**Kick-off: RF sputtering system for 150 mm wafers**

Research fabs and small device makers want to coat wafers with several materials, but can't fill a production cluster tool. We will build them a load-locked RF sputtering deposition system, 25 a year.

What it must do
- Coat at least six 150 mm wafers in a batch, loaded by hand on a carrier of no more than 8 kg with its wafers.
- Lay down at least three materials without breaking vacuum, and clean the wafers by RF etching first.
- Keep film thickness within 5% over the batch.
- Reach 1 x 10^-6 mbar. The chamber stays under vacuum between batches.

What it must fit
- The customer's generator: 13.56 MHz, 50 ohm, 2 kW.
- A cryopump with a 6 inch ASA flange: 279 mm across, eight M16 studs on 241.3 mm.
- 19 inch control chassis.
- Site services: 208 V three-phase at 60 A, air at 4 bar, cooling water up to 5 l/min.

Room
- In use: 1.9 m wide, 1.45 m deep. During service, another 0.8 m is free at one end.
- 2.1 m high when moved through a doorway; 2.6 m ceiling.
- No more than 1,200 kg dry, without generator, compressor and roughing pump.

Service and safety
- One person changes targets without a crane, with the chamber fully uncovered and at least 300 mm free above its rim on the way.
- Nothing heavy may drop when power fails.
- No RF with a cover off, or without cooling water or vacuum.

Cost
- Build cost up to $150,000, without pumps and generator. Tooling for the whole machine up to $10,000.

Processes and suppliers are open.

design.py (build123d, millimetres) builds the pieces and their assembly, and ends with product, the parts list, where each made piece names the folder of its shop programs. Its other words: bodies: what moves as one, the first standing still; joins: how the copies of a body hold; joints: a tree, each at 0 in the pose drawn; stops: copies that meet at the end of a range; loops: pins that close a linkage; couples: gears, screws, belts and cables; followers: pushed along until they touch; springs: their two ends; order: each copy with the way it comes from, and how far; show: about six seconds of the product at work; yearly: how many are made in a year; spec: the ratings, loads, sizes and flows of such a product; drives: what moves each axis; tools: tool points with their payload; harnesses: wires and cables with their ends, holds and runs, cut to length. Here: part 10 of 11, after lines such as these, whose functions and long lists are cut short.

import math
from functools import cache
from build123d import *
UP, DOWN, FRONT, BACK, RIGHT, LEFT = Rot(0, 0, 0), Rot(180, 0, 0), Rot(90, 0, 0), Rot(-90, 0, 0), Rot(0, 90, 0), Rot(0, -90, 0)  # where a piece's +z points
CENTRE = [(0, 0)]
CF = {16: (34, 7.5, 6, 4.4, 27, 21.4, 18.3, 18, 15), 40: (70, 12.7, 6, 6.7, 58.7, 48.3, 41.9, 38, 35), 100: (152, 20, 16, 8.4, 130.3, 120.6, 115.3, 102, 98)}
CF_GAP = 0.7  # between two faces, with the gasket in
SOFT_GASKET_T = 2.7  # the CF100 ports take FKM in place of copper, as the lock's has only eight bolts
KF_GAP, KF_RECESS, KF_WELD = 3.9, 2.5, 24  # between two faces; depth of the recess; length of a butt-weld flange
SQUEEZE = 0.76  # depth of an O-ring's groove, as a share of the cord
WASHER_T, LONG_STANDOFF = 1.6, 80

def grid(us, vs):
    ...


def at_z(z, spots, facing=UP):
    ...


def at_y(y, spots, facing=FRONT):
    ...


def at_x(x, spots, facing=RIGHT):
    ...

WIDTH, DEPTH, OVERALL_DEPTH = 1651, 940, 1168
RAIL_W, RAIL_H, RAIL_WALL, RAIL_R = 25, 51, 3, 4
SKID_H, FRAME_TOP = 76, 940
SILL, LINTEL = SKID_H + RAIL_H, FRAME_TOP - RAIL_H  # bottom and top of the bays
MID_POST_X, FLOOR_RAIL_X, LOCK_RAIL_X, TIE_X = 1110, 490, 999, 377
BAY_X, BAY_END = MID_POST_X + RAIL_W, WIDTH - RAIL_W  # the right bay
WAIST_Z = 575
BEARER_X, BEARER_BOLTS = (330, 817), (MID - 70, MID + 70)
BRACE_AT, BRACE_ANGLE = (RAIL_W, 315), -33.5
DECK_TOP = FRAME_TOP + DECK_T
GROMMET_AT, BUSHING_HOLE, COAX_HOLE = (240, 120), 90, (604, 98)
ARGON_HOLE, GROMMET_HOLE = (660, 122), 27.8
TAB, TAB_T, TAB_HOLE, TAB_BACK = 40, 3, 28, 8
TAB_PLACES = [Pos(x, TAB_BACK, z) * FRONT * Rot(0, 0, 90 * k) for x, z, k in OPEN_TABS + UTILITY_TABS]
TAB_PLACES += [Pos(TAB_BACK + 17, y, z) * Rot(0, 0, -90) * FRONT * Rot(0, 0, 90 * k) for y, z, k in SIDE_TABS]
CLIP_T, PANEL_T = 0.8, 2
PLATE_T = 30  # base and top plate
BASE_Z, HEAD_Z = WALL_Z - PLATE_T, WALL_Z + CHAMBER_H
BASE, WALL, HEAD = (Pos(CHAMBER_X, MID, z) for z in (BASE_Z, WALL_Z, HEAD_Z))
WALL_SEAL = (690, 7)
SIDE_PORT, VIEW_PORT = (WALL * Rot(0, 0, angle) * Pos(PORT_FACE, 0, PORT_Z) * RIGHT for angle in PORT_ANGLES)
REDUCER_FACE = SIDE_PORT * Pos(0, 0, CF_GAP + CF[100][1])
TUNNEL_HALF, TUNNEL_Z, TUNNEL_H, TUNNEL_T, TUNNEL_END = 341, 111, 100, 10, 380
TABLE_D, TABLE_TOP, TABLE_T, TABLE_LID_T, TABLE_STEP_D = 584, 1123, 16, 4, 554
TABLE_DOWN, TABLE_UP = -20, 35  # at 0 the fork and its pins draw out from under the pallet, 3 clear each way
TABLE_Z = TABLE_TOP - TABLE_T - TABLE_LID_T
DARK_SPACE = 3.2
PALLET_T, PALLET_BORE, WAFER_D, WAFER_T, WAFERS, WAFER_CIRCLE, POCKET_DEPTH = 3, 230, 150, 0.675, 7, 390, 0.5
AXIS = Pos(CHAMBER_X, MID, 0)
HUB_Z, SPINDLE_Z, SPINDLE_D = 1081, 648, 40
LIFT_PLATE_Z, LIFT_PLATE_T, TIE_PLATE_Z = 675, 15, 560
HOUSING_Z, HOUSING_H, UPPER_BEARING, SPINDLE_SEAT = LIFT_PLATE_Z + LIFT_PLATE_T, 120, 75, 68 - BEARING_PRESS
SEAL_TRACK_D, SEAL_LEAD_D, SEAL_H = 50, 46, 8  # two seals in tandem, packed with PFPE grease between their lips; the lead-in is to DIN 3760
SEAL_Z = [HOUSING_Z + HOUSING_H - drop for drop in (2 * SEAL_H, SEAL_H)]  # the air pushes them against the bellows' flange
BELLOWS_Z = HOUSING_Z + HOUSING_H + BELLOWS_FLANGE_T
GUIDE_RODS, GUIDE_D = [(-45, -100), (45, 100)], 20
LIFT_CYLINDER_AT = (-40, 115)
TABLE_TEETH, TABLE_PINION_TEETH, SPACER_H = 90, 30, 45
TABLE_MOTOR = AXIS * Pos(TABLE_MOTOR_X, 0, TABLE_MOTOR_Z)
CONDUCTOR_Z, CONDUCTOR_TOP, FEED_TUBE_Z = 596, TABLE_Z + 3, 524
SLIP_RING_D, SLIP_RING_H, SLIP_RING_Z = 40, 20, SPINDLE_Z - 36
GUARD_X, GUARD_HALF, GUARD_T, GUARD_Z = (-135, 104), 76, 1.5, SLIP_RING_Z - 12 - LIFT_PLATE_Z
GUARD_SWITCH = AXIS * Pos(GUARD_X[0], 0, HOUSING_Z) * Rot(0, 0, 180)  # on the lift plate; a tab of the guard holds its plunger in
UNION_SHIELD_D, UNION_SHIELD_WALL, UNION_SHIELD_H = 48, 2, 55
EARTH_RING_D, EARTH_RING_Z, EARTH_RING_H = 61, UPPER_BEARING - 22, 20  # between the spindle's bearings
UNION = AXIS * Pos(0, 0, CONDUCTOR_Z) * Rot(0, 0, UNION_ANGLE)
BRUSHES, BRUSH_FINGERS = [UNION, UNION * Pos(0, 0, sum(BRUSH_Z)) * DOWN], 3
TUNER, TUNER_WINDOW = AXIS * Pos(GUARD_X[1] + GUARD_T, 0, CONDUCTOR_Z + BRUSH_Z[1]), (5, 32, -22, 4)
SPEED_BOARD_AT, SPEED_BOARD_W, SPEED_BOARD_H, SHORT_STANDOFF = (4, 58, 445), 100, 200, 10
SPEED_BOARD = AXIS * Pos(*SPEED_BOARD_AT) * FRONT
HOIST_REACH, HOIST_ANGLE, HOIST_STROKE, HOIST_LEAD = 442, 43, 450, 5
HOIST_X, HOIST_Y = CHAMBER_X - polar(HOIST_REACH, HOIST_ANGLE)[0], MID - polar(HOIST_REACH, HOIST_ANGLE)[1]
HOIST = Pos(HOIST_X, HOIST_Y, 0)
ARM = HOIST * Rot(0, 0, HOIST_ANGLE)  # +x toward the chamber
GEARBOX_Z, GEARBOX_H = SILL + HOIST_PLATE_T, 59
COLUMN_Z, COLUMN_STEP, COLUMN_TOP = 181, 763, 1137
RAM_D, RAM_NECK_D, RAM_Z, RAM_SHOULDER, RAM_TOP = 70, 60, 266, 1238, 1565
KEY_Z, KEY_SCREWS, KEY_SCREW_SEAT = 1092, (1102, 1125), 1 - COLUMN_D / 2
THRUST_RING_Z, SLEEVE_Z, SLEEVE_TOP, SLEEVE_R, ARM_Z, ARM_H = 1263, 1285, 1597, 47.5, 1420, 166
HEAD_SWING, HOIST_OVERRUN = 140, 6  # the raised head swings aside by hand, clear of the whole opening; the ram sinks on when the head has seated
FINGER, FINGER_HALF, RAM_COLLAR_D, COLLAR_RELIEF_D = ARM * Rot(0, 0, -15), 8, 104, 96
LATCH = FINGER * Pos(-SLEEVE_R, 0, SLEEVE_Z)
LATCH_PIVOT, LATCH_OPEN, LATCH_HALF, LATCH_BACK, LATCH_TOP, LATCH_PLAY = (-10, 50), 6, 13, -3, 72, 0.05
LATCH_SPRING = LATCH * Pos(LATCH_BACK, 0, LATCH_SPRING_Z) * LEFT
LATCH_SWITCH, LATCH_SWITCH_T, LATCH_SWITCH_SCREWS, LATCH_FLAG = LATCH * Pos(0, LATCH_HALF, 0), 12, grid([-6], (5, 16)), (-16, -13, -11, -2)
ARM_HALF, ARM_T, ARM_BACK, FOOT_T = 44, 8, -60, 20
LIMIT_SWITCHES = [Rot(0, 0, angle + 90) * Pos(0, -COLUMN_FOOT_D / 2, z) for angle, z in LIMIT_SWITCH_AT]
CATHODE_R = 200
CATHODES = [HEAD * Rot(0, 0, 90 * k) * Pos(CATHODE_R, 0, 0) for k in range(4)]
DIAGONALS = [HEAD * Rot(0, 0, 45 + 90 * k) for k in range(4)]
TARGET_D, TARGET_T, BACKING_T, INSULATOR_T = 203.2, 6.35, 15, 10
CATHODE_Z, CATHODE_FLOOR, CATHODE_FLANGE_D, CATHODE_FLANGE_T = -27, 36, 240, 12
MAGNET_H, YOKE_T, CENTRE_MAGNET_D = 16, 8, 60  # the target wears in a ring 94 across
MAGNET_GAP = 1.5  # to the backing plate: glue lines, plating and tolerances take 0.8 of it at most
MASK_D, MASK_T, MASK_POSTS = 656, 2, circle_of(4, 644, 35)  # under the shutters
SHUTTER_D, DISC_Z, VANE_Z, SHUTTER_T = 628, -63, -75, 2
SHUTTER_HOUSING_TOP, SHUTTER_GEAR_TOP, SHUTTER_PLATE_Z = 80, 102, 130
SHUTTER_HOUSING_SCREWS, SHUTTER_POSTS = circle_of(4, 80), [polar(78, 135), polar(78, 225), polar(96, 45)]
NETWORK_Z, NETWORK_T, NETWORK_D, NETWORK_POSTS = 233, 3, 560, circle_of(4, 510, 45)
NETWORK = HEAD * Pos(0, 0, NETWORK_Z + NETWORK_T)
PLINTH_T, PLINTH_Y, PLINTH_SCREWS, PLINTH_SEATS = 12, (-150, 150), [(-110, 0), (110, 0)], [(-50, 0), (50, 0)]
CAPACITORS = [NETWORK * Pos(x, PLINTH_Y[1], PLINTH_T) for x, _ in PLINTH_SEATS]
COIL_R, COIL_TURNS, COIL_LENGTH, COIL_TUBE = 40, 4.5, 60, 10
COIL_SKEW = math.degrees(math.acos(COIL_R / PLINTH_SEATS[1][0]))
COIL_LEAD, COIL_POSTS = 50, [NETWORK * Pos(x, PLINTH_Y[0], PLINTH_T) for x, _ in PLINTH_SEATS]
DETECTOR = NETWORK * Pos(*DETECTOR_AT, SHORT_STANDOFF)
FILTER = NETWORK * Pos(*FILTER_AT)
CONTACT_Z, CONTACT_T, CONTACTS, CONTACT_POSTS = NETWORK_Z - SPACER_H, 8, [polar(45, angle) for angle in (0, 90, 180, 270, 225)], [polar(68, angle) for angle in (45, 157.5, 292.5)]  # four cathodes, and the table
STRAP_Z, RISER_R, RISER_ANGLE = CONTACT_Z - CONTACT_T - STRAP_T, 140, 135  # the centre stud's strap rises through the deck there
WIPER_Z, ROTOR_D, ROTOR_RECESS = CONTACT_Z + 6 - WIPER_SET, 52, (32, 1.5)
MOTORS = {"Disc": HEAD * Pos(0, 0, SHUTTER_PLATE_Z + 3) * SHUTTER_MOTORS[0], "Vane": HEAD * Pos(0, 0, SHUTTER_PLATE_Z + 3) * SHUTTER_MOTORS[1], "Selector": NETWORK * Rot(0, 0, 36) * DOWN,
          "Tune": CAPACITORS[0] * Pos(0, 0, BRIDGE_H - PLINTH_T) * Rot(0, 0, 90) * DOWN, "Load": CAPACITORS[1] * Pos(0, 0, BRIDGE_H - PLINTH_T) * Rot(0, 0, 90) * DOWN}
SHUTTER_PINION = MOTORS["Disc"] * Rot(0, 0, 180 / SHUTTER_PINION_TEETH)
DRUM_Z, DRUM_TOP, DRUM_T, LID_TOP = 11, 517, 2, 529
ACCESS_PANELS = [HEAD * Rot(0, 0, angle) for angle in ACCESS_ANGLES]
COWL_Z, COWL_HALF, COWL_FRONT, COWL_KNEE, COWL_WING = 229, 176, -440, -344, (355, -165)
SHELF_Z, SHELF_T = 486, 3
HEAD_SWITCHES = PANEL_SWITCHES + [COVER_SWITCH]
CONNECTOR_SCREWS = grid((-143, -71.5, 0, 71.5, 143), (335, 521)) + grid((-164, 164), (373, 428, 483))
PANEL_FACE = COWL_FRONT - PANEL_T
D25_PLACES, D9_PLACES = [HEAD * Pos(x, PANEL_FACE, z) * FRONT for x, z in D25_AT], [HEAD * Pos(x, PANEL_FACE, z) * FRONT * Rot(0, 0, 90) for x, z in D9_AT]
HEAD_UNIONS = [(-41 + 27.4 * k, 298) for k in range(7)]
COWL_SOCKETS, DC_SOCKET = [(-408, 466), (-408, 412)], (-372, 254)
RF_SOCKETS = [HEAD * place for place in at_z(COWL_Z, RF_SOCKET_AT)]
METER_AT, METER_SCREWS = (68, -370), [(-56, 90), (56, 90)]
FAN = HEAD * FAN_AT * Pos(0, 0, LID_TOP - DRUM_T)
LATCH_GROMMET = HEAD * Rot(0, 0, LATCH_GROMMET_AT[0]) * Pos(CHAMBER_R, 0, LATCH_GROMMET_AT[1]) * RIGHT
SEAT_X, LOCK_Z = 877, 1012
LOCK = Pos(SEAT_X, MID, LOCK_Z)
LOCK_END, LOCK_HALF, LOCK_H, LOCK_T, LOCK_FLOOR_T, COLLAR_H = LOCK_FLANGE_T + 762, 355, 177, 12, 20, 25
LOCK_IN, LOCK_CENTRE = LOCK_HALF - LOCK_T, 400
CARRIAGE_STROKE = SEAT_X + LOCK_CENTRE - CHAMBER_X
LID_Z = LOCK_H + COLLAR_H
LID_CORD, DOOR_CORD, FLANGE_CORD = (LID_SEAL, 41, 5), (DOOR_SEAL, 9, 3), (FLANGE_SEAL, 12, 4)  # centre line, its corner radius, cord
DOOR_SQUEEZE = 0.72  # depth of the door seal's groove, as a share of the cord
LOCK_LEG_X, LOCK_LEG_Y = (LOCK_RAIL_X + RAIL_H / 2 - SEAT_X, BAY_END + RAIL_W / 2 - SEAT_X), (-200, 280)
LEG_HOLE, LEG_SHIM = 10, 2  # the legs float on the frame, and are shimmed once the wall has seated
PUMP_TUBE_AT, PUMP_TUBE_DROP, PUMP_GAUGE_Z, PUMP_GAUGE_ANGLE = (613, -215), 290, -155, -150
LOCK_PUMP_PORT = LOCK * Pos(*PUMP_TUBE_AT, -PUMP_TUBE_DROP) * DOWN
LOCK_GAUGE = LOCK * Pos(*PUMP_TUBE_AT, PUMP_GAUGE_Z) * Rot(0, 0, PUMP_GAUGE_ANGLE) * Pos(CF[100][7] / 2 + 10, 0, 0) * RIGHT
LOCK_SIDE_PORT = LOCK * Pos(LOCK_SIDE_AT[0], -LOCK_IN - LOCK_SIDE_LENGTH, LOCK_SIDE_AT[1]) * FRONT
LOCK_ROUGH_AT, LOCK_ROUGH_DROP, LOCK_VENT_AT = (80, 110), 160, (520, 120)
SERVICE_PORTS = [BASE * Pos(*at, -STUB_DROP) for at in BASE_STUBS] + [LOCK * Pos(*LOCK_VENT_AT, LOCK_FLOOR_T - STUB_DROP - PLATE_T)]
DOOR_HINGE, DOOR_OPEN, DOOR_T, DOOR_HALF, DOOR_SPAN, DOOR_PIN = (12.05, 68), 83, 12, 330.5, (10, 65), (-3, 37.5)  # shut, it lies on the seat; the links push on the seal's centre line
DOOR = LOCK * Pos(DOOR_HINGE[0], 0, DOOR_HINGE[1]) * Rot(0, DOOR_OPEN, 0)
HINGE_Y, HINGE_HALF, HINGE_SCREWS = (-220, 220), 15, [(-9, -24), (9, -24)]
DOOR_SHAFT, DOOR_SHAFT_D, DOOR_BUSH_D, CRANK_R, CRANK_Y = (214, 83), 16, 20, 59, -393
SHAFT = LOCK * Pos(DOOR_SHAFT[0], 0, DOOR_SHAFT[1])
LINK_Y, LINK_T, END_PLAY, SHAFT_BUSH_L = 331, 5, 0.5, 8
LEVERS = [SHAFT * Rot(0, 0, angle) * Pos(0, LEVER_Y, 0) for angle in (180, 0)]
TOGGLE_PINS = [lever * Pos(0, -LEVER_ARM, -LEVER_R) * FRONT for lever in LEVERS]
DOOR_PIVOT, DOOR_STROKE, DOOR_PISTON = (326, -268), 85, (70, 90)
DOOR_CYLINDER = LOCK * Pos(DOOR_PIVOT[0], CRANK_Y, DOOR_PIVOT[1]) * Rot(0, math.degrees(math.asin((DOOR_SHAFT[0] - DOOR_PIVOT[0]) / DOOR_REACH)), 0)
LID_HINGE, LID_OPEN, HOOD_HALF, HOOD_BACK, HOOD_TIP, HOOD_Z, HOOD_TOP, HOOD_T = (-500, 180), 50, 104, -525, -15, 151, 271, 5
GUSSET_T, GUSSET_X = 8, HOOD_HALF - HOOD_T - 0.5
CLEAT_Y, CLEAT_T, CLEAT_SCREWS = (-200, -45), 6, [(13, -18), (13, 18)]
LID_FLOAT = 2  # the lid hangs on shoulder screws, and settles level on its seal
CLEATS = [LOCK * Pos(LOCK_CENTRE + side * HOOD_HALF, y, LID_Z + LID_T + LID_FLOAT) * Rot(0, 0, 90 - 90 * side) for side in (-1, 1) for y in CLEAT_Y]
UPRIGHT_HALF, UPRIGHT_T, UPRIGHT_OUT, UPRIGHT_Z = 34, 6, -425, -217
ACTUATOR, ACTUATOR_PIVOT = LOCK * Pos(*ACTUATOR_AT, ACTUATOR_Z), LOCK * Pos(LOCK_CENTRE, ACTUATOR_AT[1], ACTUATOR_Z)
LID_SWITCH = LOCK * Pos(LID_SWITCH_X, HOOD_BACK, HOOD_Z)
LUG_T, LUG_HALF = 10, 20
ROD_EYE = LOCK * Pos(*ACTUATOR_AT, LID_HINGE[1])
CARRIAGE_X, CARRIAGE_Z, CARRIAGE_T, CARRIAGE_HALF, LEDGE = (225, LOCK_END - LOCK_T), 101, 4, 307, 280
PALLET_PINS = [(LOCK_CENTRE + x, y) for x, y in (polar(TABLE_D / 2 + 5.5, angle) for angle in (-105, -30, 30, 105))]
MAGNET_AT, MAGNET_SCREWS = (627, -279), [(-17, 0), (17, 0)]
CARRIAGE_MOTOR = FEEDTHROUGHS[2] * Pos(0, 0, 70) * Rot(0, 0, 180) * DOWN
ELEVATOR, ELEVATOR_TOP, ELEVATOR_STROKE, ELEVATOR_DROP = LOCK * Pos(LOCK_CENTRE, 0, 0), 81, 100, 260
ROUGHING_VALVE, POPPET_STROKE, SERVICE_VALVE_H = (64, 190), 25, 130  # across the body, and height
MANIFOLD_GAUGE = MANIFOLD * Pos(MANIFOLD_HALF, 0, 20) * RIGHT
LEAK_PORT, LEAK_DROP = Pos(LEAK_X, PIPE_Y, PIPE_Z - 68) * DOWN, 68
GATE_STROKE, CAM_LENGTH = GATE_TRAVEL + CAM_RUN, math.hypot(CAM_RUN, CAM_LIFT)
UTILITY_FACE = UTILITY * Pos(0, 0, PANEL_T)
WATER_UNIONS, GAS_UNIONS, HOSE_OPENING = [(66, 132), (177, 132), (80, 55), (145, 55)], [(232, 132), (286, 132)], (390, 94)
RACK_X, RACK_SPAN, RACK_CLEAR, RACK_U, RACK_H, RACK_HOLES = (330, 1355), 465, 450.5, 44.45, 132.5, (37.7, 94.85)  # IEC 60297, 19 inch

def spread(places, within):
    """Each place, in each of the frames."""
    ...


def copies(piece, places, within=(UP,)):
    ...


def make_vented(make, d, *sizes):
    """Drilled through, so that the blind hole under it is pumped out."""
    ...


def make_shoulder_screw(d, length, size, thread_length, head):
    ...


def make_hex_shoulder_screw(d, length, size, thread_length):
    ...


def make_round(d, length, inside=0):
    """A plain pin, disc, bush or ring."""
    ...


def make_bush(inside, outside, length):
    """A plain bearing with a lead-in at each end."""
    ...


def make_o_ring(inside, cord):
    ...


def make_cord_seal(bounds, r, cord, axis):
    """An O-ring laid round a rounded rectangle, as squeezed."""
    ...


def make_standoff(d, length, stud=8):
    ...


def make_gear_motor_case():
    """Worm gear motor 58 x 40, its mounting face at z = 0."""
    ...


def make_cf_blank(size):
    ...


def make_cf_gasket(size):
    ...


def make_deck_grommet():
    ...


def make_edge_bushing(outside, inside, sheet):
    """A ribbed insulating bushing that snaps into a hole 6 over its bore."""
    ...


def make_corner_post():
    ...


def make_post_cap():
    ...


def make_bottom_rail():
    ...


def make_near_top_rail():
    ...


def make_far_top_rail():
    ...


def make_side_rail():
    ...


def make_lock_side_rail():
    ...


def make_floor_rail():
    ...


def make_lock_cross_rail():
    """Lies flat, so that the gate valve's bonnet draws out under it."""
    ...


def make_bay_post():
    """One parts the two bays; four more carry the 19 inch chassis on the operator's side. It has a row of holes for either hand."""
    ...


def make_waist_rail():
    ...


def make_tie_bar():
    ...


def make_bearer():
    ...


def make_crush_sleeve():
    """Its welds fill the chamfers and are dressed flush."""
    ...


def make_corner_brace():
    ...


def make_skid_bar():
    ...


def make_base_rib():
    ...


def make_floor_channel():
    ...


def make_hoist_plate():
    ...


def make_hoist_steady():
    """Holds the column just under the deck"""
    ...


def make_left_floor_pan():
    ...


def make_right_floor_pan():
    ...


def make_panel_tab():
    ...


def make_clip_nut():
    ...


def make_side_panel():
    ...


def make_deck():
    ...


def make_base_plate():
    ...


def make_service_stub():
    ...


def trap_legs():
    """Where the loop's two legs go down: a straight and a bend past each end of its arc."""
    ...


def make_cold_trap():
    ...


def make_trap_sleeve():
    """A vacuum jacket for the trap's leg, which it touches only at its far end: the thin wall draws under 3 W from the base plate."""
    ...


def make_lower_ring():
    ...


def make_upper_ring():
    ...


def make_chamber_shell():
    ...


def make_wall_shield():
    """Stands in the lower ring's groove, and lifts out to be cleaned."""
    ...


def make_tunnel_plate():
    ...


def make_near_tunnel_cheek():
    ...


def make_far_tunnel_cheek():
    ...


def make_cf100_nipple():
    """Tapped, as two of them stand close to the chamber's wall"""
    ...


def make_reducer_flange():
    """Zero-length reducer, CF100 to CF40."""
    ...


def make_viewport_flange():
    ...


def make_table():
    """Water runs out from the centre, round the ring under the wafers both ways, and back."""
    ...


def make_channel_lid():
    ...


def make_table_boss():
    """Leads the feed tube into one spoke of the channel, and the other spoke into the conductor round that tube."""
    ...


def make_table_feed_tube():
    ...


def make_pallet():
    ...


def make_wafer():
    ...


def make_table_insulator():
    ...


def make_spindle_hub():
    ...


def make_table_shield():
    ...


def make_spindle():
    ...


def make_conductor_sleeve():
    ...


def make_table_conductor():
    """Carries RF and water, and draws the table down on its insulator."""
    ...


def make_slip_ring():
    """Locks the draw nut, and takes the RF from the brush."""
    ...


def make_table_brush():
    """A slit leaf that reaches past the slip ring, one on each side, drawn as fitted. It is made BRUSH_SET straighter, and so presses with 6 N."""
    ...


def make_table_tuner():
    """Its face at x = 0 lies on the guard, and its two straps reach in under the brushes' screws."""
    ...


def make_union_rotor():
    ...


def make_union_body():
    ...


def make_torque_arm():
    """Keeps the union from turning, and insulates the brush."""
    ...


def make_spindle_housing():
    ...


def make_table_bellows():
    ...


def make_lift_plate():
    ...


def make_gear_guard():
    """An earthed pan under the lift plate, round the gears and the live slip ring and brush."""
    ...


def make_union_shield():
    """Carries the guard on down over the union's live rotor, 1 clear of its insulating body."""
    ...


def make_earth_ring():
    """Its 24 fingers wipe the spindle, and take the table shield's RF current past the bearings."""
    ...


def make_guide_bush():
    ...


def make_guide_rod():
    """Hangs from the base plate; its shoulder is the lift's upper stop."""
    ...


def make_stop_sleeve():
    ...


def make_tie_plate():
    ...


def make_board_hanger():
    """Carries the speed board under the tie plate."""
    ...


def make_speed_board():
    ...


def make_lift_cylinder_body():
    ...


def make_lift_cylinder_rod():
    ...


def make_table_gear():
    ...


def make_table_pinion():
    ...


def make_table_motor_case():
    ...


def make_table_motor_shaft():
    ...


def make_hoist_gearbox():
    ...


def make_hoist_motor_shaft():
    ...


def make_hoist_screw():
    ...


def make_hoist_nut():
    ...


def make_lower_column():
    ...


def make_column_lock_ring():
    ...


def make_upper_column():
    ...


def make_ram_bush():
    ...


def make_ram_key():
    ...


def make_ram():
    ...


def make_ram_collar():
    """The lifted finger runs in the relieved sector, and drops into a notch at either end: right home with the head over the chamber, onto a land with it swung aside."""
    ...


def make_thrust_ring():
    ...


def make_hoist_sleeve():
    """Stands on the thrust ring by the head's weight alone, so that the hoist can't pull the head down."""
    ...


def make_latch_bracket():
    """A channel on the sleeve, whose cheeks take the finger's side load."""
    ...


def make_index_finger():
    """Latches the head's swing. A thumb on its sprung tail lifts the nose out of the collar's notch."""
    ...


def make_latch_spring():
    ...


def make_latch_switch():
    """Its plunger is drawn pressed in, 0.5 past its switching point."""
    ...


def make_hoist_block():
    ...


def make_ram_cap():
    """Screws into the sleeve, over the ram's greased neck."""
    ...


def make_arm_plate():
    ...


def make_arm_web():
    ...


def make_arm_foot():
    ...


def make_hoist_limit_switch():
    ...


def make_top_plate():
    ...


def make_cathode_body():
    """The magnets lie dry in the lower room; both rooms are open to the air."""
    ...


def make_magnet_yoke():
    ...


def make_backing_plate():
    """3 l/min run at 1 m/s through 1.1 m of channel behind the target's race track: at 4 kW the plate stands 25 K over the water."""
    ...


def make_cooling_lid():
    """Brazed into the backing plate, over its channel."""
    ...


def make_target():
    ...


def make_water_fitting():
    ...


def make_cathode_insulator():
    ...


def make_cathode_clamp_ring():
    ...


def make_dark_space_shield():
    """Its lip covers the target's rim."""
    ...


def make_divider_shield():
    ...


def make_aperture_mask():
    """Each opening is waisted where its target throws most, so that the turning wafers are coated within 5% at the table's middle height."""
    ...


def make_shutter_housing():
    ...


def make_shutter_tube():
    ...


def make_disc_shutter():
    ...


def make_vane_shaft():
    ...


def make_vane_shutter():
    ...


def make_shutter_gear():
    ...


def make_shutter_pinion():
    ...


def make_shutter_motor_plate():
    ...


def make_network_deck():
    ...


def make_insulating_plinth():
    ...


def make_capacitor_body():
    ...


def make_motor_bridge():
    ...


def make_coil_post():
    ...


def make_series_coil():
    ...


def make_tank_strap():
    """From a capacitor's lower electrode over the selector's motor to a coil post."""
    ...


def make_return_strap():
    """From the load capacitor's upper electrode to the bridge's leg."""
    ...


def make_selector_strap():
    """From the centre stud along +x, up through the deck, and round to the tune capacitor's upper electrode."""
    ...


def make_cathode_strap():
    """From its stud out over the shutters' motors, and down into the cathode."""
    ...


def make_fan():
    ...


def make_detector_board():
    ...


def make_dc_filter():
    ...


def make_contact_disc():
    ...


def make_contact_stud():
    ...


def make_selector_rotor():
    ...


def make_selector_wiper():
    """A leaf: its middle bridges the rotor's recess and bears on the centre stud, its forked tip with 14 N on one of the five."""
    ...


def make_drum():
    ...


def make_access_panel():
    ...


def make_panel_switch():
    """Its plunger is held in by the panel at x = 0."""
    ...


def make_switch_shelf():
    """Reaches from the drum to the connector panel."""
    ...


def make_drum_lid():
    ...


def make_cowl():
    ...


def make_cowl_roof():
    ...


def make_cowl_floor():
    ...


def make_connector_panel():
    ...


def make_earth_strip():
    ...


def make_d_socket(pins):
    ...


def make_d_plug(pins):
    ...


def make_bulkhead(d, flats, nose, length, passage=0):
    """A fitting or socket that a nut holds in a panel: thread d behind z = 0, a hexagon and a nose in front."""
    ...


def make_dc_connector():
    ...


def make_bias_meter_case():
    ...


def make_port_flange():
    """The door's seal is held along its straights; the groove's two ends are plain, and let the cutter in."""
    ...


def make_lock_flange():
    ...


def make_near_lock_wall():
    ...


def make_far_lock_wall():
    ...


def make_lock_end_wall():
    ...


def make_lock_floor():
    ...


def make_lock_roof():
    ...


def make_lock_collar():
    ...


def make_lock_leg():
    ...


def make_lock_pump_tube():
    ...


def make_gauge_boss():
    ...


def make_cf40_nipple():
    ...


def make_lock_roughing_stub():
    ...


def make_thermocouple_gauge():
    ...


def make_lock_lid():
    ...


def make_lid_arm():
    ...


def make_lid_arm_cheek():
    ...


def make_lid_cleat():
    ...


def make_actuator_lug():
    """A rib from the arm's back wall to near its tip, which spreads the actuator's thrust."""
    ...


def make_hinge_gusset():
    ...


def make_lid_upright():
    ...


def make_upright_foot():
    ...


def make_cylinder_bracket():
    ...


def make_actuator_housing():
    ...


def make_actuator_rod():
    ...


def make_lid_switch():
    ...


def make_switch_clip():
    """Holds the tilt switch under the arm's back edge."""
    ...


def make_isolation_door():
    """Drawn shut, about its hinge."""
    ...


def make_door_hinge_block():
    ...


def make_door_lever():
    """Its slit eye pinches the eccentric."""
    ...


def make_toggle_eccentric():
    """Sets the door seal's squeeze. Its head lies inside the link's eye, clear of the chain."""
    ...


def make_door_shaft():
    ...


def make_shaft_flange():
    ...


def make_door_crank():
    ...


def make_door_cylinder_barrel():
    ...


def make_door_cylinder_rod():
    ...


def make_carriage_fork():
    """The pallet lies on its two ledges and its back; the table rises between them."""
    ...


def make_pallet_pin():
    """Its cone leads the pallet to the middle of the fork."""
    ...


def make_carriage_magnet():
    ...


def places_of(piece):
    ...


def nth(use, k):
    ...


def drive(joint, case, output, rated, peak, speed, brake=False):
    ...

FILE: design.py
STOPS = [
    {"joint": "hoist", "at": 0, "between": ["Top plate-1", "Upper ring-1"]},
    {"joint": "hoist", "at": HOIST_STROKE, "between": ["Ram-1", "Ram key-1"]},
    *[{"joint": "swing", "at": at, "between": ["Index finger-1", "Ram collar-1"]} for at in (0, HEAD_SWING)],
    *[{"joint": "swing latch", "at": at, "between": ["Index finger-1", "Latch bracket-1"]} for at in (0, LATCH_OPEN)],
    {"joint": "table lift", "at": TABLE_DOWN, "between": ["Guide bush-1", "Stop sleeve-1"]},
    {"joint": "table lift", "at": TABLE_UP, "between": ["Guide bush-1", "Guide rod-1"]},
    {"joint": "carriage", "at": 0, "between": ["Carriage fork-1", "Lock end wall-1"]},
    {"joint": "carriage", "at": CARRIAGE_STROKE, "between": ["Carriage roller-1", "Chamber track-1"]},
    *[{"joint": "elevator", "at": at, "between": ["Elevator cylinder rod-1", "Elevator cylinder body-1"]} for at in (0, ELEVATOR_STROKE)],
    *[{"joint": "gate", "at": at, "between": ["Gate cylinder rod-1", "Gate cylinder body-1"]} for at in (0, GATE_STROKE)],
    {"joint": "gate lift", "at": 0, "between": [nth("Cam roller", 1), "Gate carriage-1"]},
    {"joint": "gate lift", "at": round(CAM_LENGTH, 2), "between": [nth("Cam roller", 2), nth("Cam stop screw", 1)]},
    {"joint": "lid", "at": 0, "between": ["Lock lid-1", "Lock collar-1"]},
    *[{"joint": f"{name} roughing", "at": at, "between": [f"Valve poppet-{k}", f"Roughing valve-{k}"]} for k, name in enumerate(("chamber", "lock"), 1) for at in (0, POPPET_STROKE)],
]
DRIVES = [
    drive("hoist", "Hoist motor case-1", "Hoist motor shaft-1", 5000, 7000, 6, True),
    drive("table lift", "Lift cylinder body-1", "Lift cylinder rod-1", 1200, 1240, 20),
    drive("table", "Table motor case-1", "Table motor shaft-1", 12, 20, 60),
    drive("disc shutter", "Gear motor case-1", nth("Disc motor shaft", 1), 3.2, 5, 90, True),
    drive("vane shutter", "Gear motor case-2", nth("Vane motor shaft", 1), 1.8, 3, 180, True),
    drive("selector", "Gear motor case-3", nth("Selector motor shaft", 1), 1.8, 3, 180, True),
    drive("tune", "Gear motor case-4", nth("Tune motor shaft", 1), 1.8, 3, 180, True),
    drive("load", "Gear motor case-5", nth("Load motor shaft", 1), 1.8, 3, 180, True),
    drive("carriage", "Gear motor case-6", nth("Carriage motor shaft", 1), 80, 140, 59, True),
    drive("elevator", "Elevator cylinder body-1", "Elevator cylinder rod-1", 190, 196, 50),
    drive("door crank", "Door cylinder barrel-1", "Door cylinder rod-1", 15, 42, 45),
    drive("lid", "Lid actuator housing-1", "Lid actuator rod-1", 400, 600, 3, True),
    drive("gate", "Gate cylinder body-1", "Gate cylinder rod-1", 420, 500, 100),
    drive("throttle", "Throttle drive case-1", "Throttle drive shaft-1", 1.2, 1.3, 90),
    drive("chamber roughing", "Roughing valve-1", "Valve poppet-1", 500, 600, 100),
    drive("lock roughing", "Roughing valve-2", "Valve poppet-2", 500, 600, 100),
]

if __name__ == "__main__":
    assembly = Compound(children=[
        *copies(make_corner_post(), at_z(SKID_H, grid((0, BAY_END), (0, DEPTH - RAIL_H)))),  # Corner post
        *copies(make_post_cap(), at_z(FRAME_TOP - RAIL_WALL, grid((0, BAY_END), (0, DEPTH - RAIL_H)))),  # Post cap
        *copies(make_bottom_rail(), at_z(SKID_H, grid([RAIL_W], (0, DEPTH - RAIL_W)))),  # Bottom rail
        Pos(RAIL_W, 0, LINTEL) * make_near_top_rail(),  # Near top rail-1
        Pos(RAIL_W, DEPTH - RAIL_W, LINTEL) * make_far_top_rail(),  # Far top rail-1
        *copies(make_side_rail(), at_y(RAIL_H, [(0, SKID_H), (0, LINTEL), (BAY_END, SKID_H)], UP)),  # Side rail
        Pos(BAY_END, RAIL_H, LINTEL) * make_lock_side_rail(),  # Lock side rail-1
        *copies(make_floor_rail(), at_z(SKID_H, grid((FLOOR_RAIL_X, MID_POST_X), [RAIL_W]))),  # Floor rail
        Pos(LOCK_RAIL_X, RAIL_W, FRAME_TOP - RAIL_W) * make_lock_cross_rail(),  # Lock cross rail-1
        Pos(MID_POST_X, 0, SILL) * make_bay_post(),  # Bay post-1
        *copies(make_bay_post(), at_z(SILL, [(x + side * (RACK_CLEAR + RAIL_W) / 2 - RAIL_W / 2, DEPTH - RAIL_W - 4) for x in RACK_X for side in (-1, 1)])),  # Bay post
        Pos(BAY_END, RAIL_H, WAIST_Z) * make_waist_rail(),  # Waist rail-1
        Pos(TIE_X, 5, LINTEL - RAIL_W) * make_tie_bar(),  # Tie bar-1
        *copies(make_bearer(), at_z(BASE_Z - RAIL_W, [(x - RAIL_H / 2, RAIL_W) for x in BEARER_X])),  # Bearer
        *copies(make_crush_sleeve(), at_z(BASE_Z - RAIL_W, grid(BEARER_X, BEARER_BOLTS))),  # Crush sleeve
        Pos(*BRACE_AT, SKID_H) * Rot(0, 0, BRACE_ANGLE) * make_corner_brace(),  # Corner brace-1
        *copies(make_skid_bar(), at_z(0, grid((RAIL_W, RAIL_W + 22, BAY_END - 27, BAY_END - 5), [10]))),  # Skid bar
        Pos(272, 10, SKID_H - 45) * make_base_rib(),  # Base rib-1
        Pos(1178, 0, SKID_H - 45) * make_floor_channel(),  # Floor channel-1
        Pos(HOIST_X, HOIST_Y, SILL) * make_hoist_plate(),  # Hoist plate-1
        Pos(HOIST_X, HOIST_Y, LINTEL + 20) * make_hoist_steady(),  # Hoist steady-1
        Pos(RAIL_W, 200, SILL) * make_left_floor_pan(),  # Left floor pan-1

        Pos(MID_POST_X, 0, SILL) * make_right_floor_pan(),  # Right floor pan-1
        *copies(make_panel_tab(), TAB_PLACES),  # Panel tab
        *copies(make_clip_nut(), [Pos(TAB_HOLE, TAB_HOLE)], TAB_PLACES),  # Clip nut
        TAB_PLACES[16] * Pos(0, 0, TAB_T + CLIP_T) * make_side_panel(),  # Side panel-1
        Pos(0, 0, FRAME_TOP) * make_deck(),  # Deck-1
        *copies(make_edge_bushing(108, BUSHING_HOLE - 6, PANEL_T), [Pos(*GROMMET_AT, DECK_TOP), UTILITY_FACE * Pos(*HOSE_OPENING)]),  # Edge bushing
        *copies(make_deck_grommet(), at_z(DECK_TOP, [COAX_HOLE, ARGON_HOLE]) + [LATCH_GROMMET]),  # Deck grommet
        BASE * make_base_plate(),  # Base plate-1
        *copies(make_service_stub(), [UP], SERVICE_PORTS),  # Service stub
        BASE * make_cold_trap(),  # Cold trap-1
        *copies(make_trap_sleeve(), [Pos(*leg) for leg in trap_legs()], [BASE]),  # Trap sleeve
        WALL * make_lower_ring(),  # Lower ring-1
        HEAD * DOWN * make_upper_ring(),  # Upper ring-1
        *copies(make_o_ring(*WALL_SEAL), [Pos(0, 0, SQUEEZE * WALL_SEAL[1] / 2)], [WALL, HEAD * DOWN]),  # Wall seal
        WALL * make_chamber_shell(),  # Chamber shell-1
        WALL * Rot(0, 0, 180) * make_wall_shield(),  # Wall shield-1
        *copies(make_tunnel_plate(), [Pos(0, 0, TUNNEL_Z), Pos(0, 0, TUNNEL_Z + TUNNEL_H - TUNNEL_T)], [WALL]),  # Tunnel plate
        WALL * Pos(0, 0, TUNNEL_Z) * make_near_tunnel_cheek(),  # Near tunnel cheek-1
        WALL * Pos(0, 0, TUNNEL_Z) * make_far_tunnel_cheek(),  # Far tunnel cheek-1
        *copies(make_cf100_nipple(), [DOWN], [SIDE_PORT, VIEW_PORT, LOCK_PUMP_PORT]),  # CF100 nipple
        *copies(make_round(CF[100][5] - 0.15, SOFT_GASKET_T, 108), [Pos(0, 0, (CF_GAP - SOFT_GASKET_T) / 2)], [SIDE_PORT, VIEW_PORT, LOCK_PUMP_PORT]),  # CF100 gasket
        SIDE_PORT * Pos(0, 0, CF_GAP) * make_reducer_flange(),  # Reducer flange-1
        VIEW_PORT * Pos(0, 0, CF_GAP) * make_viewport_flange(),  # Viewport flange-1
        VIEW_PORT * Pos(0, 0, 10) * make_round(96, 6),  # Viewport window-1
        *copies(make_cf_gasket(40), [Pos(0, 0, CF_GAP / 2 - 1)], [REDUCER_FACE, LOCK_SIDE_PORT, LEAK_PORT]),  # CF40 gasket
        *copies(make_cf_blank(40), [Pos(0, 0, CF_GAP)], [REDUCER_FACE, LOCK_SIDE_PORT, LEAK_PORT]),  # CF40 blank
        AXIS * Pos(0, 0, TABLE_Z + TABLE_LID_T) * make_table(),  # Table-1
        AXIS * Pos(0, 0, TABLE_Z) * make_channel_lid(),  # Channel lid-1
        AXIS * Pos(0, 0, TABLE_Z) * make_table_boss(),  # Table boss-1
        AXIS * Pos(0, 0, TABLE_TOP) * make_pallet(),  # Pallet-1
        *copies(make_wafer(), PolarLocations(WAFER_CIRCLE / 2, WAFERS).locations, [AXIS * Pos(0, 0, TABLE_TOP + PALLET_T - POCKET_DEPTH)]),  # Wafer
        AXIS * Pos(0, 0, TABLE_Z - 10) * make_table_insulator(),  # Table insulator-1
        AXIS * Pos(0, 0, HUB_Z) * make_spindle_hub(),  # Spindle hub-1
        AXIS * Pos(0, 0, TABLE_Z - DARK_SPACE - 2) * make_table_shield(),  # Table shield-1
        AXIS * Pos(0, 0, SPINDLE_Z) * make_spindle(),  # Spindle-1
        AXIS * Pos(0, 0, SPINDLE_Z) * make_conductor_sleeve(),  # Conductor sleeve-1
        AXIS * Pos(0, 0, CONDUCTOR_Z) * make_table_conductor(),  # Table conductor-1
        AXIS * Pos(0, 0, FEED_TUBE_Z) * make_table_feed_tube(),  # Table feed tube-1
        AXIS * Pos(0, 0, SLIP_RING_Z) * make_slip_ring(),  # Slip ring-1
        *copies(make_table_brush(), BRUSHES),  # Table brush
        TUNER * make_table_tuner(),  # Table tuner-1
        AXIS * Pos(0, 0, CONDUCTOR_Z) * make_union_rotor(),  # Rotary union rotor-1
        UNION * make_union_body(),  # Rotary union body-1
        UNION * make_torque_arm(),  # Torque arm-1
        AXIS * Pos(0, 0, HOUSING_Z) * make_spindle_housing(),  # Spindle housing-1
        *copies(make_round(68, 15, 49.1), [Pos(0, 0, HOUSING_Z), Pos(0, 0, HOUSING_Z + UPPER_BEARING)], [AXIS]),  # Spindle bearing outer
        *copies(make_round(49, 15, SPINDLE_D), [Pos(0, 0, HOUSING_Z), Pos(0, 0, HOUSING_Z + UPPER_BEARING)], [AXIS]),  # Spindle bearing inner
        *copies(make_round(68, SEAL_H, SEAL_TRACK_D), [Pos(0, 0, z) for z in SEAL_Z], [AXIS]),  # Spindle seal
        AXIS * Pos(0, 0, BELLOWS_Z) * make_table_bellows(),  # Table bellows-1
        AXIS * Pos(0, 0, LIFT_PLATE_Z) * make_lift_plate(),  # Lift plate-1
        AXIS * Pos(0, 0, LIFT_PLATE_Z) * make_gear_guard(),  # Gear guard-1
        *copies(make_guide_bush(), at_z(LIFT_PLATE_Z, GUIDE_RODS), [AXIS]),  # Guide bush
        *copies(make_guide_rod(), at_z(0, GUIDE_RODS), [BASE]),  # Guide rod
        *copies(make_stop_sleeve(), at_z(TIE_PLATE_Z + LIFT_PLATE_T, GUIDE_RODS), [AXIS]),  # Stop sleeve
        AXIS * Pos(0, 0, LIFT_PLATE_Z + GUARD_Z - UNION_SHIELD_H) * make_union_shield(),  # Union shield-1
        AXIS * Pos(0, 0, HOUSING_Z + EARTH_RING_Z) * make_earth_ring(),  # Earth ring-1
        AXIS * Pos(0, 0, TIE_PLATE_Z) * make_tie_plate(),  # Tie plate-1
        AXIS * make_board_hanger(),  # Board hanger-1
        *copies(make_standoff(4, SHORT_STANDOFF, 6), places_of("Short standoff")),  # Short standoff
        SPEED_BOARD * make_speed_board(),  # Speed board-1
        AXIS * Pos(*LIFT_CYLINDER_AT, TIE_PLATE_Z) * make_lift_cylinder_body(),  # Lift cylinder body-1
        AXIS * Pos(*LIFT_CYLINDER_AT, LIFT_PLATE_Z) * make_lift_cylinder_rod(),  # Lift cylinder rod-1
        AXIS * Pos(0, 0, SPINDLE_Z + 2) * make_table_gear(),  # Table gear-1
        TABLE_MOTOR * Rot(0, 0, 180 + 180 / TABLE_PINION_TEETH) * Pos(0, 0, 6) * make_table_pinion(),  # Table pinion-1
        TABLE_MOTOR * make_table_motor_case(),  # Table motor case-1
        TABLE_MOTOR * Rot(0, 0, 180 + 180 / TABLE_PINION_TEETH) * make_table_motor_shaft(),  # Table motor shaft-1
        *copies(make_standoff(6, SPACER_H), places_of("Table motor spacer")),  # Table motor spacer
        HOIST * Pos(0, 0, GEARBOX_Z) * make_hoist_gearbox(),  # Hoist motor case-1
        HOIST * Pos(0, 0, GEARBOX_Z) * make_hoist_motor_shaft(),  # Hoist motor shaft-1
        HOIST * Pos(0, 0, GEARBOX_Z) * make_hoist_screw(),  # Hoist screw-1
        HOIST * Pos(0, 0, RAM_Z) * make_hoist_nut(),  # Hoist nut-1
        HOIST * Pos(0, 0, COLUMN_Z) * make_lower_column(),  # Lower column-1
        HOIST * Pos(0, 0, GEARBOX_Z + GEARBOX_H) * make_column_lock_ring(),  # Column lock ring-1
        HOIST * Pos(0, 0, COLUMN_STEP) * make_upper_column(),  # Upper column-1
        *copies(make_ram_bush(), [Pos(0, 0, COLUMN_STEP + 12), Pos(0, 0, KEY_Z - 52)], [HOIST]),  # Ram bush
        HOIST * Pos(0, 0, KEY_Z) * make_ram_key(),  # Ram key-1
        HOIST * Pos(0, 0, RAM_Z) * make_ram(),  # Ram-1
        FINGER * Pos(0, 0, RAM_SHOULDER) * make_ram_collar(),  # Ram collar-1
        HOIST * Pos(0, 0, THRUST_RING_Z) * make_thrust_ring(),  # Thrust ring-1
        FINGER * Pos(0, 0, SLEEVE_Z) * make_hoist_sleeve(),  # Hoist sleeve-1
        LATCH * make_index_finger(),  # Index finger-1
        LATCH_SWITCH * make_latch_switch(),  # Latch switch-1
        LATCH * make_latch_bracket(),  # Latch bracket-1
        LATCH_SPRING * make_latch_spring(),  # Latch spring-1
        ARM * Pos(0, 0, ARM_Z) * make_hoist_block(),  # Hoist block-1
        HOIST * Pos(0, 0, SLEEVE_TOP) * make_ram_cap(),  # Ram cap-1
        *copies(make_arm_plate(), [Pos(0, -ARM_HALF - ARM_T, ARM_Z), Pos(0, ARM_HALF, ARM_Z)], [ARM]),  # Arm plate
        ARM * Pos(74, 0, HEAD_Z + DRUM_Z + 5) * make_arm_web(),  # Arm web-1
        ARM * Pos(0, 0, HEAD_Z + PLATE_T) * make_arm_foot(),  # Arm foot-1
        *copies(make_hoist_limit_switch(), LIMIT_SWITCHES, [HOIST]),  # Hoist limit switch
        HEAD * make_top_plate(),  # Top plate-1
        *copies(make_cathode_body(), [Pos(0, 0, CATHODE_Z)], CATHODES),  # Cathode body
        *copies(make_magnet_yoke(), [Pos(0, 0, CATHODE_Z + MAGNET_GAP + MAGNET_H)], CATHODES),  # Magnet yoke
        *copies(make_round(CENTRE_MAGNET_D, MAGNET_H), [Pos(0, 0, CATHODE_Z + MAGNET_GAP)], CATHODES),  # Centre magnet
        *copies(make_round(150, MAGNET_H, 130), [Pos(0, 0, CATHODE_Z + MAGNET_GAP)], CATHODES),  # Ring magnet
        *copies(make_backing_plate(), [Pos(0, 0, CATHODE_Z - BACKING_T)], CATHODES),  # Backing plate
        *copies(make_cooling_lid(), [Pos(0, 0, CATHODE_Z)], CATHODES),  # Cooling lid
        *copies(make_target(), [Pos(0, 0, CATHODE_Z - BACKING_T - TARGET_T)], CATHODES),  # Target
        *copies(make_water_fitting(), places_of("Cathode water fitting")),  # Cathode water fitting
        *copies(make_cathode_insulator(), [Pos(0, 0, PLATE_T)], CATHODES),  # Cathode insulator
        *copies(make_cathode_clamp_ring(), [Pos(0, 0, PLATE_T)], CATHODES),  # Cathode clamp ring
        *copies(make_dark_space_shield(), CATHODES),  # Dark space shield
        *copies(make_divider_shield(), DIAGONALS),  # Divider shield
        HEAD * Pos(0, 0, -LONG_STANDOFF - MASK_T) * make_aperture_mask(),  # Aperture mask-1
        *copies(make_vented(make_standoff, 4, LONG_STANDOFF, 6), places_of("Long standoff")),  # Long standoff
        HEAD * Pos(0, 0, PLATE_T) * make_shutter_housing(),  # Shutter housing-1
        *copies(make_round(37, 7, 28.9), [Pos(0, 0, SHUTTER_HOUSING_TOP - 14), Pos(0, 0, SHUTTER_HOUSING_TOP - 7)], [HEAD]),  # Shutter bearing outer
        *copies(make_round(28.8, 7, 25), [Pos(0, 0, SHUTTER_HOUSING_TOP - 14), Pos(0, 0, SHUTTER_HOUSING_TOP - 7)], [HEAD]),  # Shutter bearing inner
        HEAD * make_shutter_tube(),  # Shutter tube-1
        *copies(make_bush(12.06, 16, 12), places_of("Vane shaft bush")),  # Vane shaft bush
        HEAD * Pos(0, 0, DISC_Z) * make_disc_shutter(),  # Disc shutter-1
        HEAD * make_vane_shaft(),  # Vane shaft-1
        HEAD * Pos(0, 0, VANE_Z) * make_vane_shutter(),  # Vane shutter-1
        HEAD * Pos(0, 0, SHUTTER_HOUSING_TOP) * make_shutter_gear(),  # Shutter gear-1
        SHUTTER_PINION * make_shutter_pinion(),  # Shutter pinion-1
        HEAD * Pos(0, 0, SHUTTER_PLATE_Z) * make_shutter_motor_plate(),  # Shutter motor plate-1
        *copies(make_standoff(5, SHUTTER_PLATE_Z - PLATE_T), at_z(PLATE_T, SHUTTER_POSTS), [HEAD]),  # Shutter standoff
        *copies(make_gear_motor_case(), [*MOTORS.values(), CARRIAGE_MOTOR]),  # Gear motor case
        NETWORK * make_network_deck(),  # Network deck-1
        *copies(make_standoff(6, NETWORK_Z - PLATE_T), at_z(PLATE_T, NETWORK_POSTS), [HEAD]),  # Network standoff
        *copies(make_insulating_plinth(), [Pos(0, y, 0) for y in PLINTH_Y], [NETWORK]),  # Insulating plinth
        *copies(make_capacitor_body(), CAPACITORS),  # Vacuum capacitor
        NETWORK * Pos(0, PLINTH_Y[1], 0) * make_motor_bridge(),  # Motor bridge-1
        *copies(make_coil_post(), COIL_POSTS),  # Coil post
        NETWORK * Pos(0, PLINTH_Y[0], PLINTH_T + 80) * Rot(0, 0, -COIL_SKEW) * FRONT * Pos(0, 0, -COIL_LENGTH / 2) * make_series_coil(),  # Series coil-1
        *copies(make_tank_strap(), at_z(0, PLINTH_SEATS), [NETWORK]),  # Tank strap
        NETWORK * make_return_strap(),  # Return strap-1
        HEAD * Rot(0, 0, RISER_ANGLE) * make_selector_strap(),  # Selector strap-1
        *copies(make_cathode_strap(), [Pos(-CATHODE_R, 0, 0)], CATHODES),  # Cathode strap
        FAN * make_fan(),  # Fan-1
        DETECTOR * make_detector_board(),  # Detector board-1
        FILTER * make_dc_filter(),  # DC filter-1
        HEAD * Pos(0, 0, CONTACT_Z) * make_contact_disc(),  # Contact disc-1
        *copies(make_contact_stud(), at_z(CONTACT_Z, CONTACTS + CENTRE), [HEAD]),  # Contact stud
        NETWORK * DOWN * make_selector_rotor(),  # Selector rotor-1
        HEAD * Pos(0, 0, WIPER_Z) * make_selector_wiper(),  # Selector wiper-1
        HEAD * make_drum(),  # Drum-1
        *copies(make_access_panel(), ACCESS_PANELS),  # Access panel
        HEAD * Pos(0, 0, LID_TOP) * make_drum_lid(),  # Drum lid-1
        HEAD * make_cowl(),  # Cowl-1
        HEAD * Pos(0, 0, LID_TOP) * make_cowl_roof(),  # Cowl roof-1
        HEAD * Pos(0, 0, COWL_Z) * make_cowl_floor(),  # Cowl floor-1
        HEAD * Pos(0, PANEL_FACE, 0) * FRONT * make_connector_panel(),  # Connector panel-1
        HEAD * Pos(0, PANEL_FACE, CONNECTOR_SCREWS[1][1]) * FRONT * make_earth_strip(),  # Earth strip-1
        *copies(make_d_socket(25), D25_PLACES),  # D25 socket
        *copies(make_d_socket(9), D9_PLACES),  # D9 socket
        *copies(make_d_plug(25), D25_PLACES[:3]),  # D25 plug
        *copies(make_d_plug(9), D9_PLACES),  # D9 plug
        *copies(make_bulkhead(12, 19, 15, 14, 8), at_y(COWL_FRONT, HEAD_UNIONS), [HEAD]),  # Head union
        *copies(make_panel_switch(), spread(HEAD_SWITCHES, [HEAD]) + [GUARD_SWITCH]),  # Panel switch
        HEAD * Pos(0, 0, SHELF_Z) * make_switch_shelf(),  # Switch shelf-1
        *copies(make_bulkhead(22, 30, 30, 24), at_x(-COWL_HALF, COWL_SOCKETS, LEFT), [HEAD]),  # Cowl socket
        HEAD * at_x(-COWL_HALF, [DC_SOCKET], LEFT)[0] * make_dc_connector(),  # DC connector-1
        *copies(make_bulkhead(16, 22, 20, 30), [DOWN], RF_SOCKETS),  # RF socket
        HEAD * Pos(*METER_AT, LID_TOP + DRUM_T) * make_bias_meter_case(),  # Bias meter case-1
        LOCK * make_port_flange(),  # Port flange-1
        LOCK * Pos(1.35 - 3 * DOOR_SQUEEZE, 0, 0) * make_cord_seal(*DOOR_CORD, "X"),  # Door seal-1
        LOCK * make_lock_flange(),  # Lock flange-1
        LOCK * Pos(2 * SQUEEZE, 0, 0) * make_cord_seal(*FLANGE_CORD, "X"),  # Lock flange seal-1
        LOCK * Pos(0, -LOCK_HALF, 0) * make_near_lock_wall(),  # Near lock wall-1
        LOCK * Pos(0, LOCK_IN, 0) * make_far_lock_wall(),  # Far lock wall-1
        LOCK * Pos(LOCK_END, 0, 0) * make_lock_end_wall(),  # Lock end wall-1
        LOCK * make_lock_floor(),  # Lock floor-1
        LOCK * Pos(0, 0, LOCK_H) * make_lock_roof(),  # Lock roof-1
        LOCK * Pos(0, 0, LOCK_H) * make_lock_collar(),  # Lock collar-1
        LOCK * Pos(0, 0, LID_Z - 2.5 * SQUEEZE) * make_cord_seal(*LID_CORD, "Z"),  # Lock lid seal-1
        *copies(make_lock_leg(), at_z(FRAME_TOP + LEG_SHIM - LOCK_Z, grid(LOCK_LEG_X, LOCK_LEG_Y)), [LOCK]),  # Lock leg
        *copies(make_round(24, LEG_SHIM, 8.4), at_z(FRAME_TOP - LOCK_Z, grid(LOCK_LEG_X, LOCK_LEG_Y)), [LOCK]),  # Leg shim
        LOCK * Pos(*PUMP_TUBE_AT) * Rot(0, 0, PUMP_GAUGE_ANGLE) * make_lock_pump_tube(),  # Lock pump tube-1
        LOCK_GAUGE * DOWN * make_gauge_boss(),  # Gauge boss-1
        *copies(make_thermocouple_gauge(), [LOCK_GAUGE, MANIFOLD_GAUGE]),  # Thermocouple gauge
        LOCK_PUMP_PORT * Pos(0, 0, CF_GAP) * make_cf_blank(100),  # CF100 blank-1
        LOCK_SIDE_PORT * DOWN * make_cf40_nipple(),  # CF40 nipple-1
        LOCK * Pos(*LOCK_ROUGH_AT, KF_WELD - LOCK_ROUGH_DROP) * make_lock_roughing_stub(),  # Lock roughing stub-1
        LOCK * Pos(0, 0, LID_Z) * make_lock_lid(),  # Lock lid-1
        LOCK * Pos(LOCK_CENTRE, 0, 0) * make_lid_arm(),  # Lid arm-1
        *copies(make_lid_arm_cheek(), [Pos(LOCK_CENTRE - HOOD_HALF, 0, 0), Pos(LOCK_CENTRE + HOOD_HALF - HOOD_T, 0, 0)], [LOCK]),  # Lid arm cheek
        *copies(make_lid_cleat(), CLEATS),  # Lid cleat
        *copies(make_shoulder_screw(8, CLEAT_T + LID_FLOAT, 6, 11, 5.5), at_z(CLEAT_T, CLEAT_SCREWS), CLEATS),  # Lid cleat screw
        *copies(make_actuator_lug(), [Pos(-LUG_HALF, 0, 0), Pos(LUG_HALF - LUG_T, 0, 0)], [ROD_EYE]),  # Actuator lug
        *copies(make_bush(10, 12, HOOD_T), at_x(LOCK_CENTRE - HOOD_HALF, [LID_HINGE]) + at_x(LOCK_CENTRE + HOOD_HALF, [LID_HINGE], LEFT), [LOCK]),  # Lid hinge bush
        *copies(make_hex_shoulder_screw(10, 2 * LUG_HALF, 8, 11), places_of("Actuator rod screw")),  # Actuator rod screw
        *copies(make_hinge_gusset(), [Pos(LOCK_CENTRE - GUSSET_X, 0, 0), Pos(LOCK_CENTRE + GUSSET_X - GUSSET_T, 0, 0)], [LOCK]),  # Hinge gusset
        *copies(make_shoulder_screw(10, 6, 8, 10, 7), at_x(LOCK_CENTRE - GUSSET_X - 6, [LID_HINGE], LEFT) + at_x(LOCK_CENTRE + GUSSET_X + 6, [LID_HINGE]), [LOCK]),  # Lid hinge screw
        *copies(make_lid_upright(), [Pos(LOCK_CENTRE - UPRIGHT_HALF - UPRIGHT_T, 0, 0), Pos(LOCK_CENTRE + UPRIGHT_HALF, 0, 0)], [LOCK]),  # Lid upright

        ACTUATOR_PIVOT * Pos(UPRIGHT_HALF + UPRIGHT_T, 0, 0) * RIGHT * make_shoulder_screw(10, 2 * (UPRIGHT_HALF + UPRIGHT_T), 8, 10, 7),  # Actuator pivot screw-1
        LOCK * Pos(LOCK_CENTRE, 0, UPRIGHT_Z) * make_upright_foot(),  # Upright foot-1
        LOCK * Pos(DOOR_PIVOT[0], UPRIGHT_OUT, DOOR_PIVOT[1]) * make_cylinder_bracket(),  # Cylinder bracket-1
        ACTUATOR * make_actuator_housing(),  # Lid actuator housing-1
        ACTUATOR * make_actuator_rod(),  # Lid actuator rod-1
        LID_SWITCH * make_switch_clip(),  # Switch clip-1
        LID_SWITCH * make_lid_switch(),  # Lid switch-1
        DOOR * make_isolation_door(),  # Isolation door-1
        *copies(make_shoulder_screw(8, 2 * HINGE_HALF, 6, 11, 5), at_y(HINGE_Y[0] - HINGE_HALF, CENTRE) + at_y(HINGE_Y[1] + HINGE_HALF, CENTRE, BACK), [DOOR]),  # Door hinge screw
        *copies(make_door_hinge_block(), [Pos(DOOR_HINGE[0], y, DOOR_HINGE[1]) for y in HINGE_Y], [LOCK]),  # Door hinge block
        *copies(make_door_lever(), LEVERS),  # Door lever
        *copies(make_toggle_eccentric(), TOGGLE_PINS),  # Toggle eccentric
        SHAFT * make_door_shaft(),  # Door shaft-1
        SHAFT * Pos(0, -LOCK_HALF, 0) * FRONT * make_shaft_flange(),  # Shaft flange-1
        *copies(make_bush(DOOR_SHAFT_D + 0.06, DOOR_BUSH_D, SHAFT_BUSH_L), places_of("Shaft bush")),  # Shaft bush
        SHAFT * Pos(0, CRANK_Y, 0) * make_door_crank(),  # Door crank-1
        DOOR_CYLINDER * make_door_cylinder_barrel(),  # Door cylinder barrel-1
        DOOR_CYLINDER * make_door_cylinder_rod(),  # Door cylinder rod-1
        SHAFT * Pos(0, CRANK_Y - 11, -CRANK_R) * FRONT * make_shoulder_screw(8, 16, 6, 6, 3),  # Clevis screw-1
        LOCK * Pos(0, 0, CARRIAGE_Z) * make_carriage_fork(),  # Carriage fork-1
        *copies(make_pallet_pin(), at_z(CARRIAGE_Z + CARRIAGE_T, PALLET_PINS), [LOCK]),  # Pallet pin
        LOCK * Pos(*MAGNET_AT, CARRIAGE_Z + CARRIAGE_T) * make_carriage_magnet(),  # Carriage magnet-1
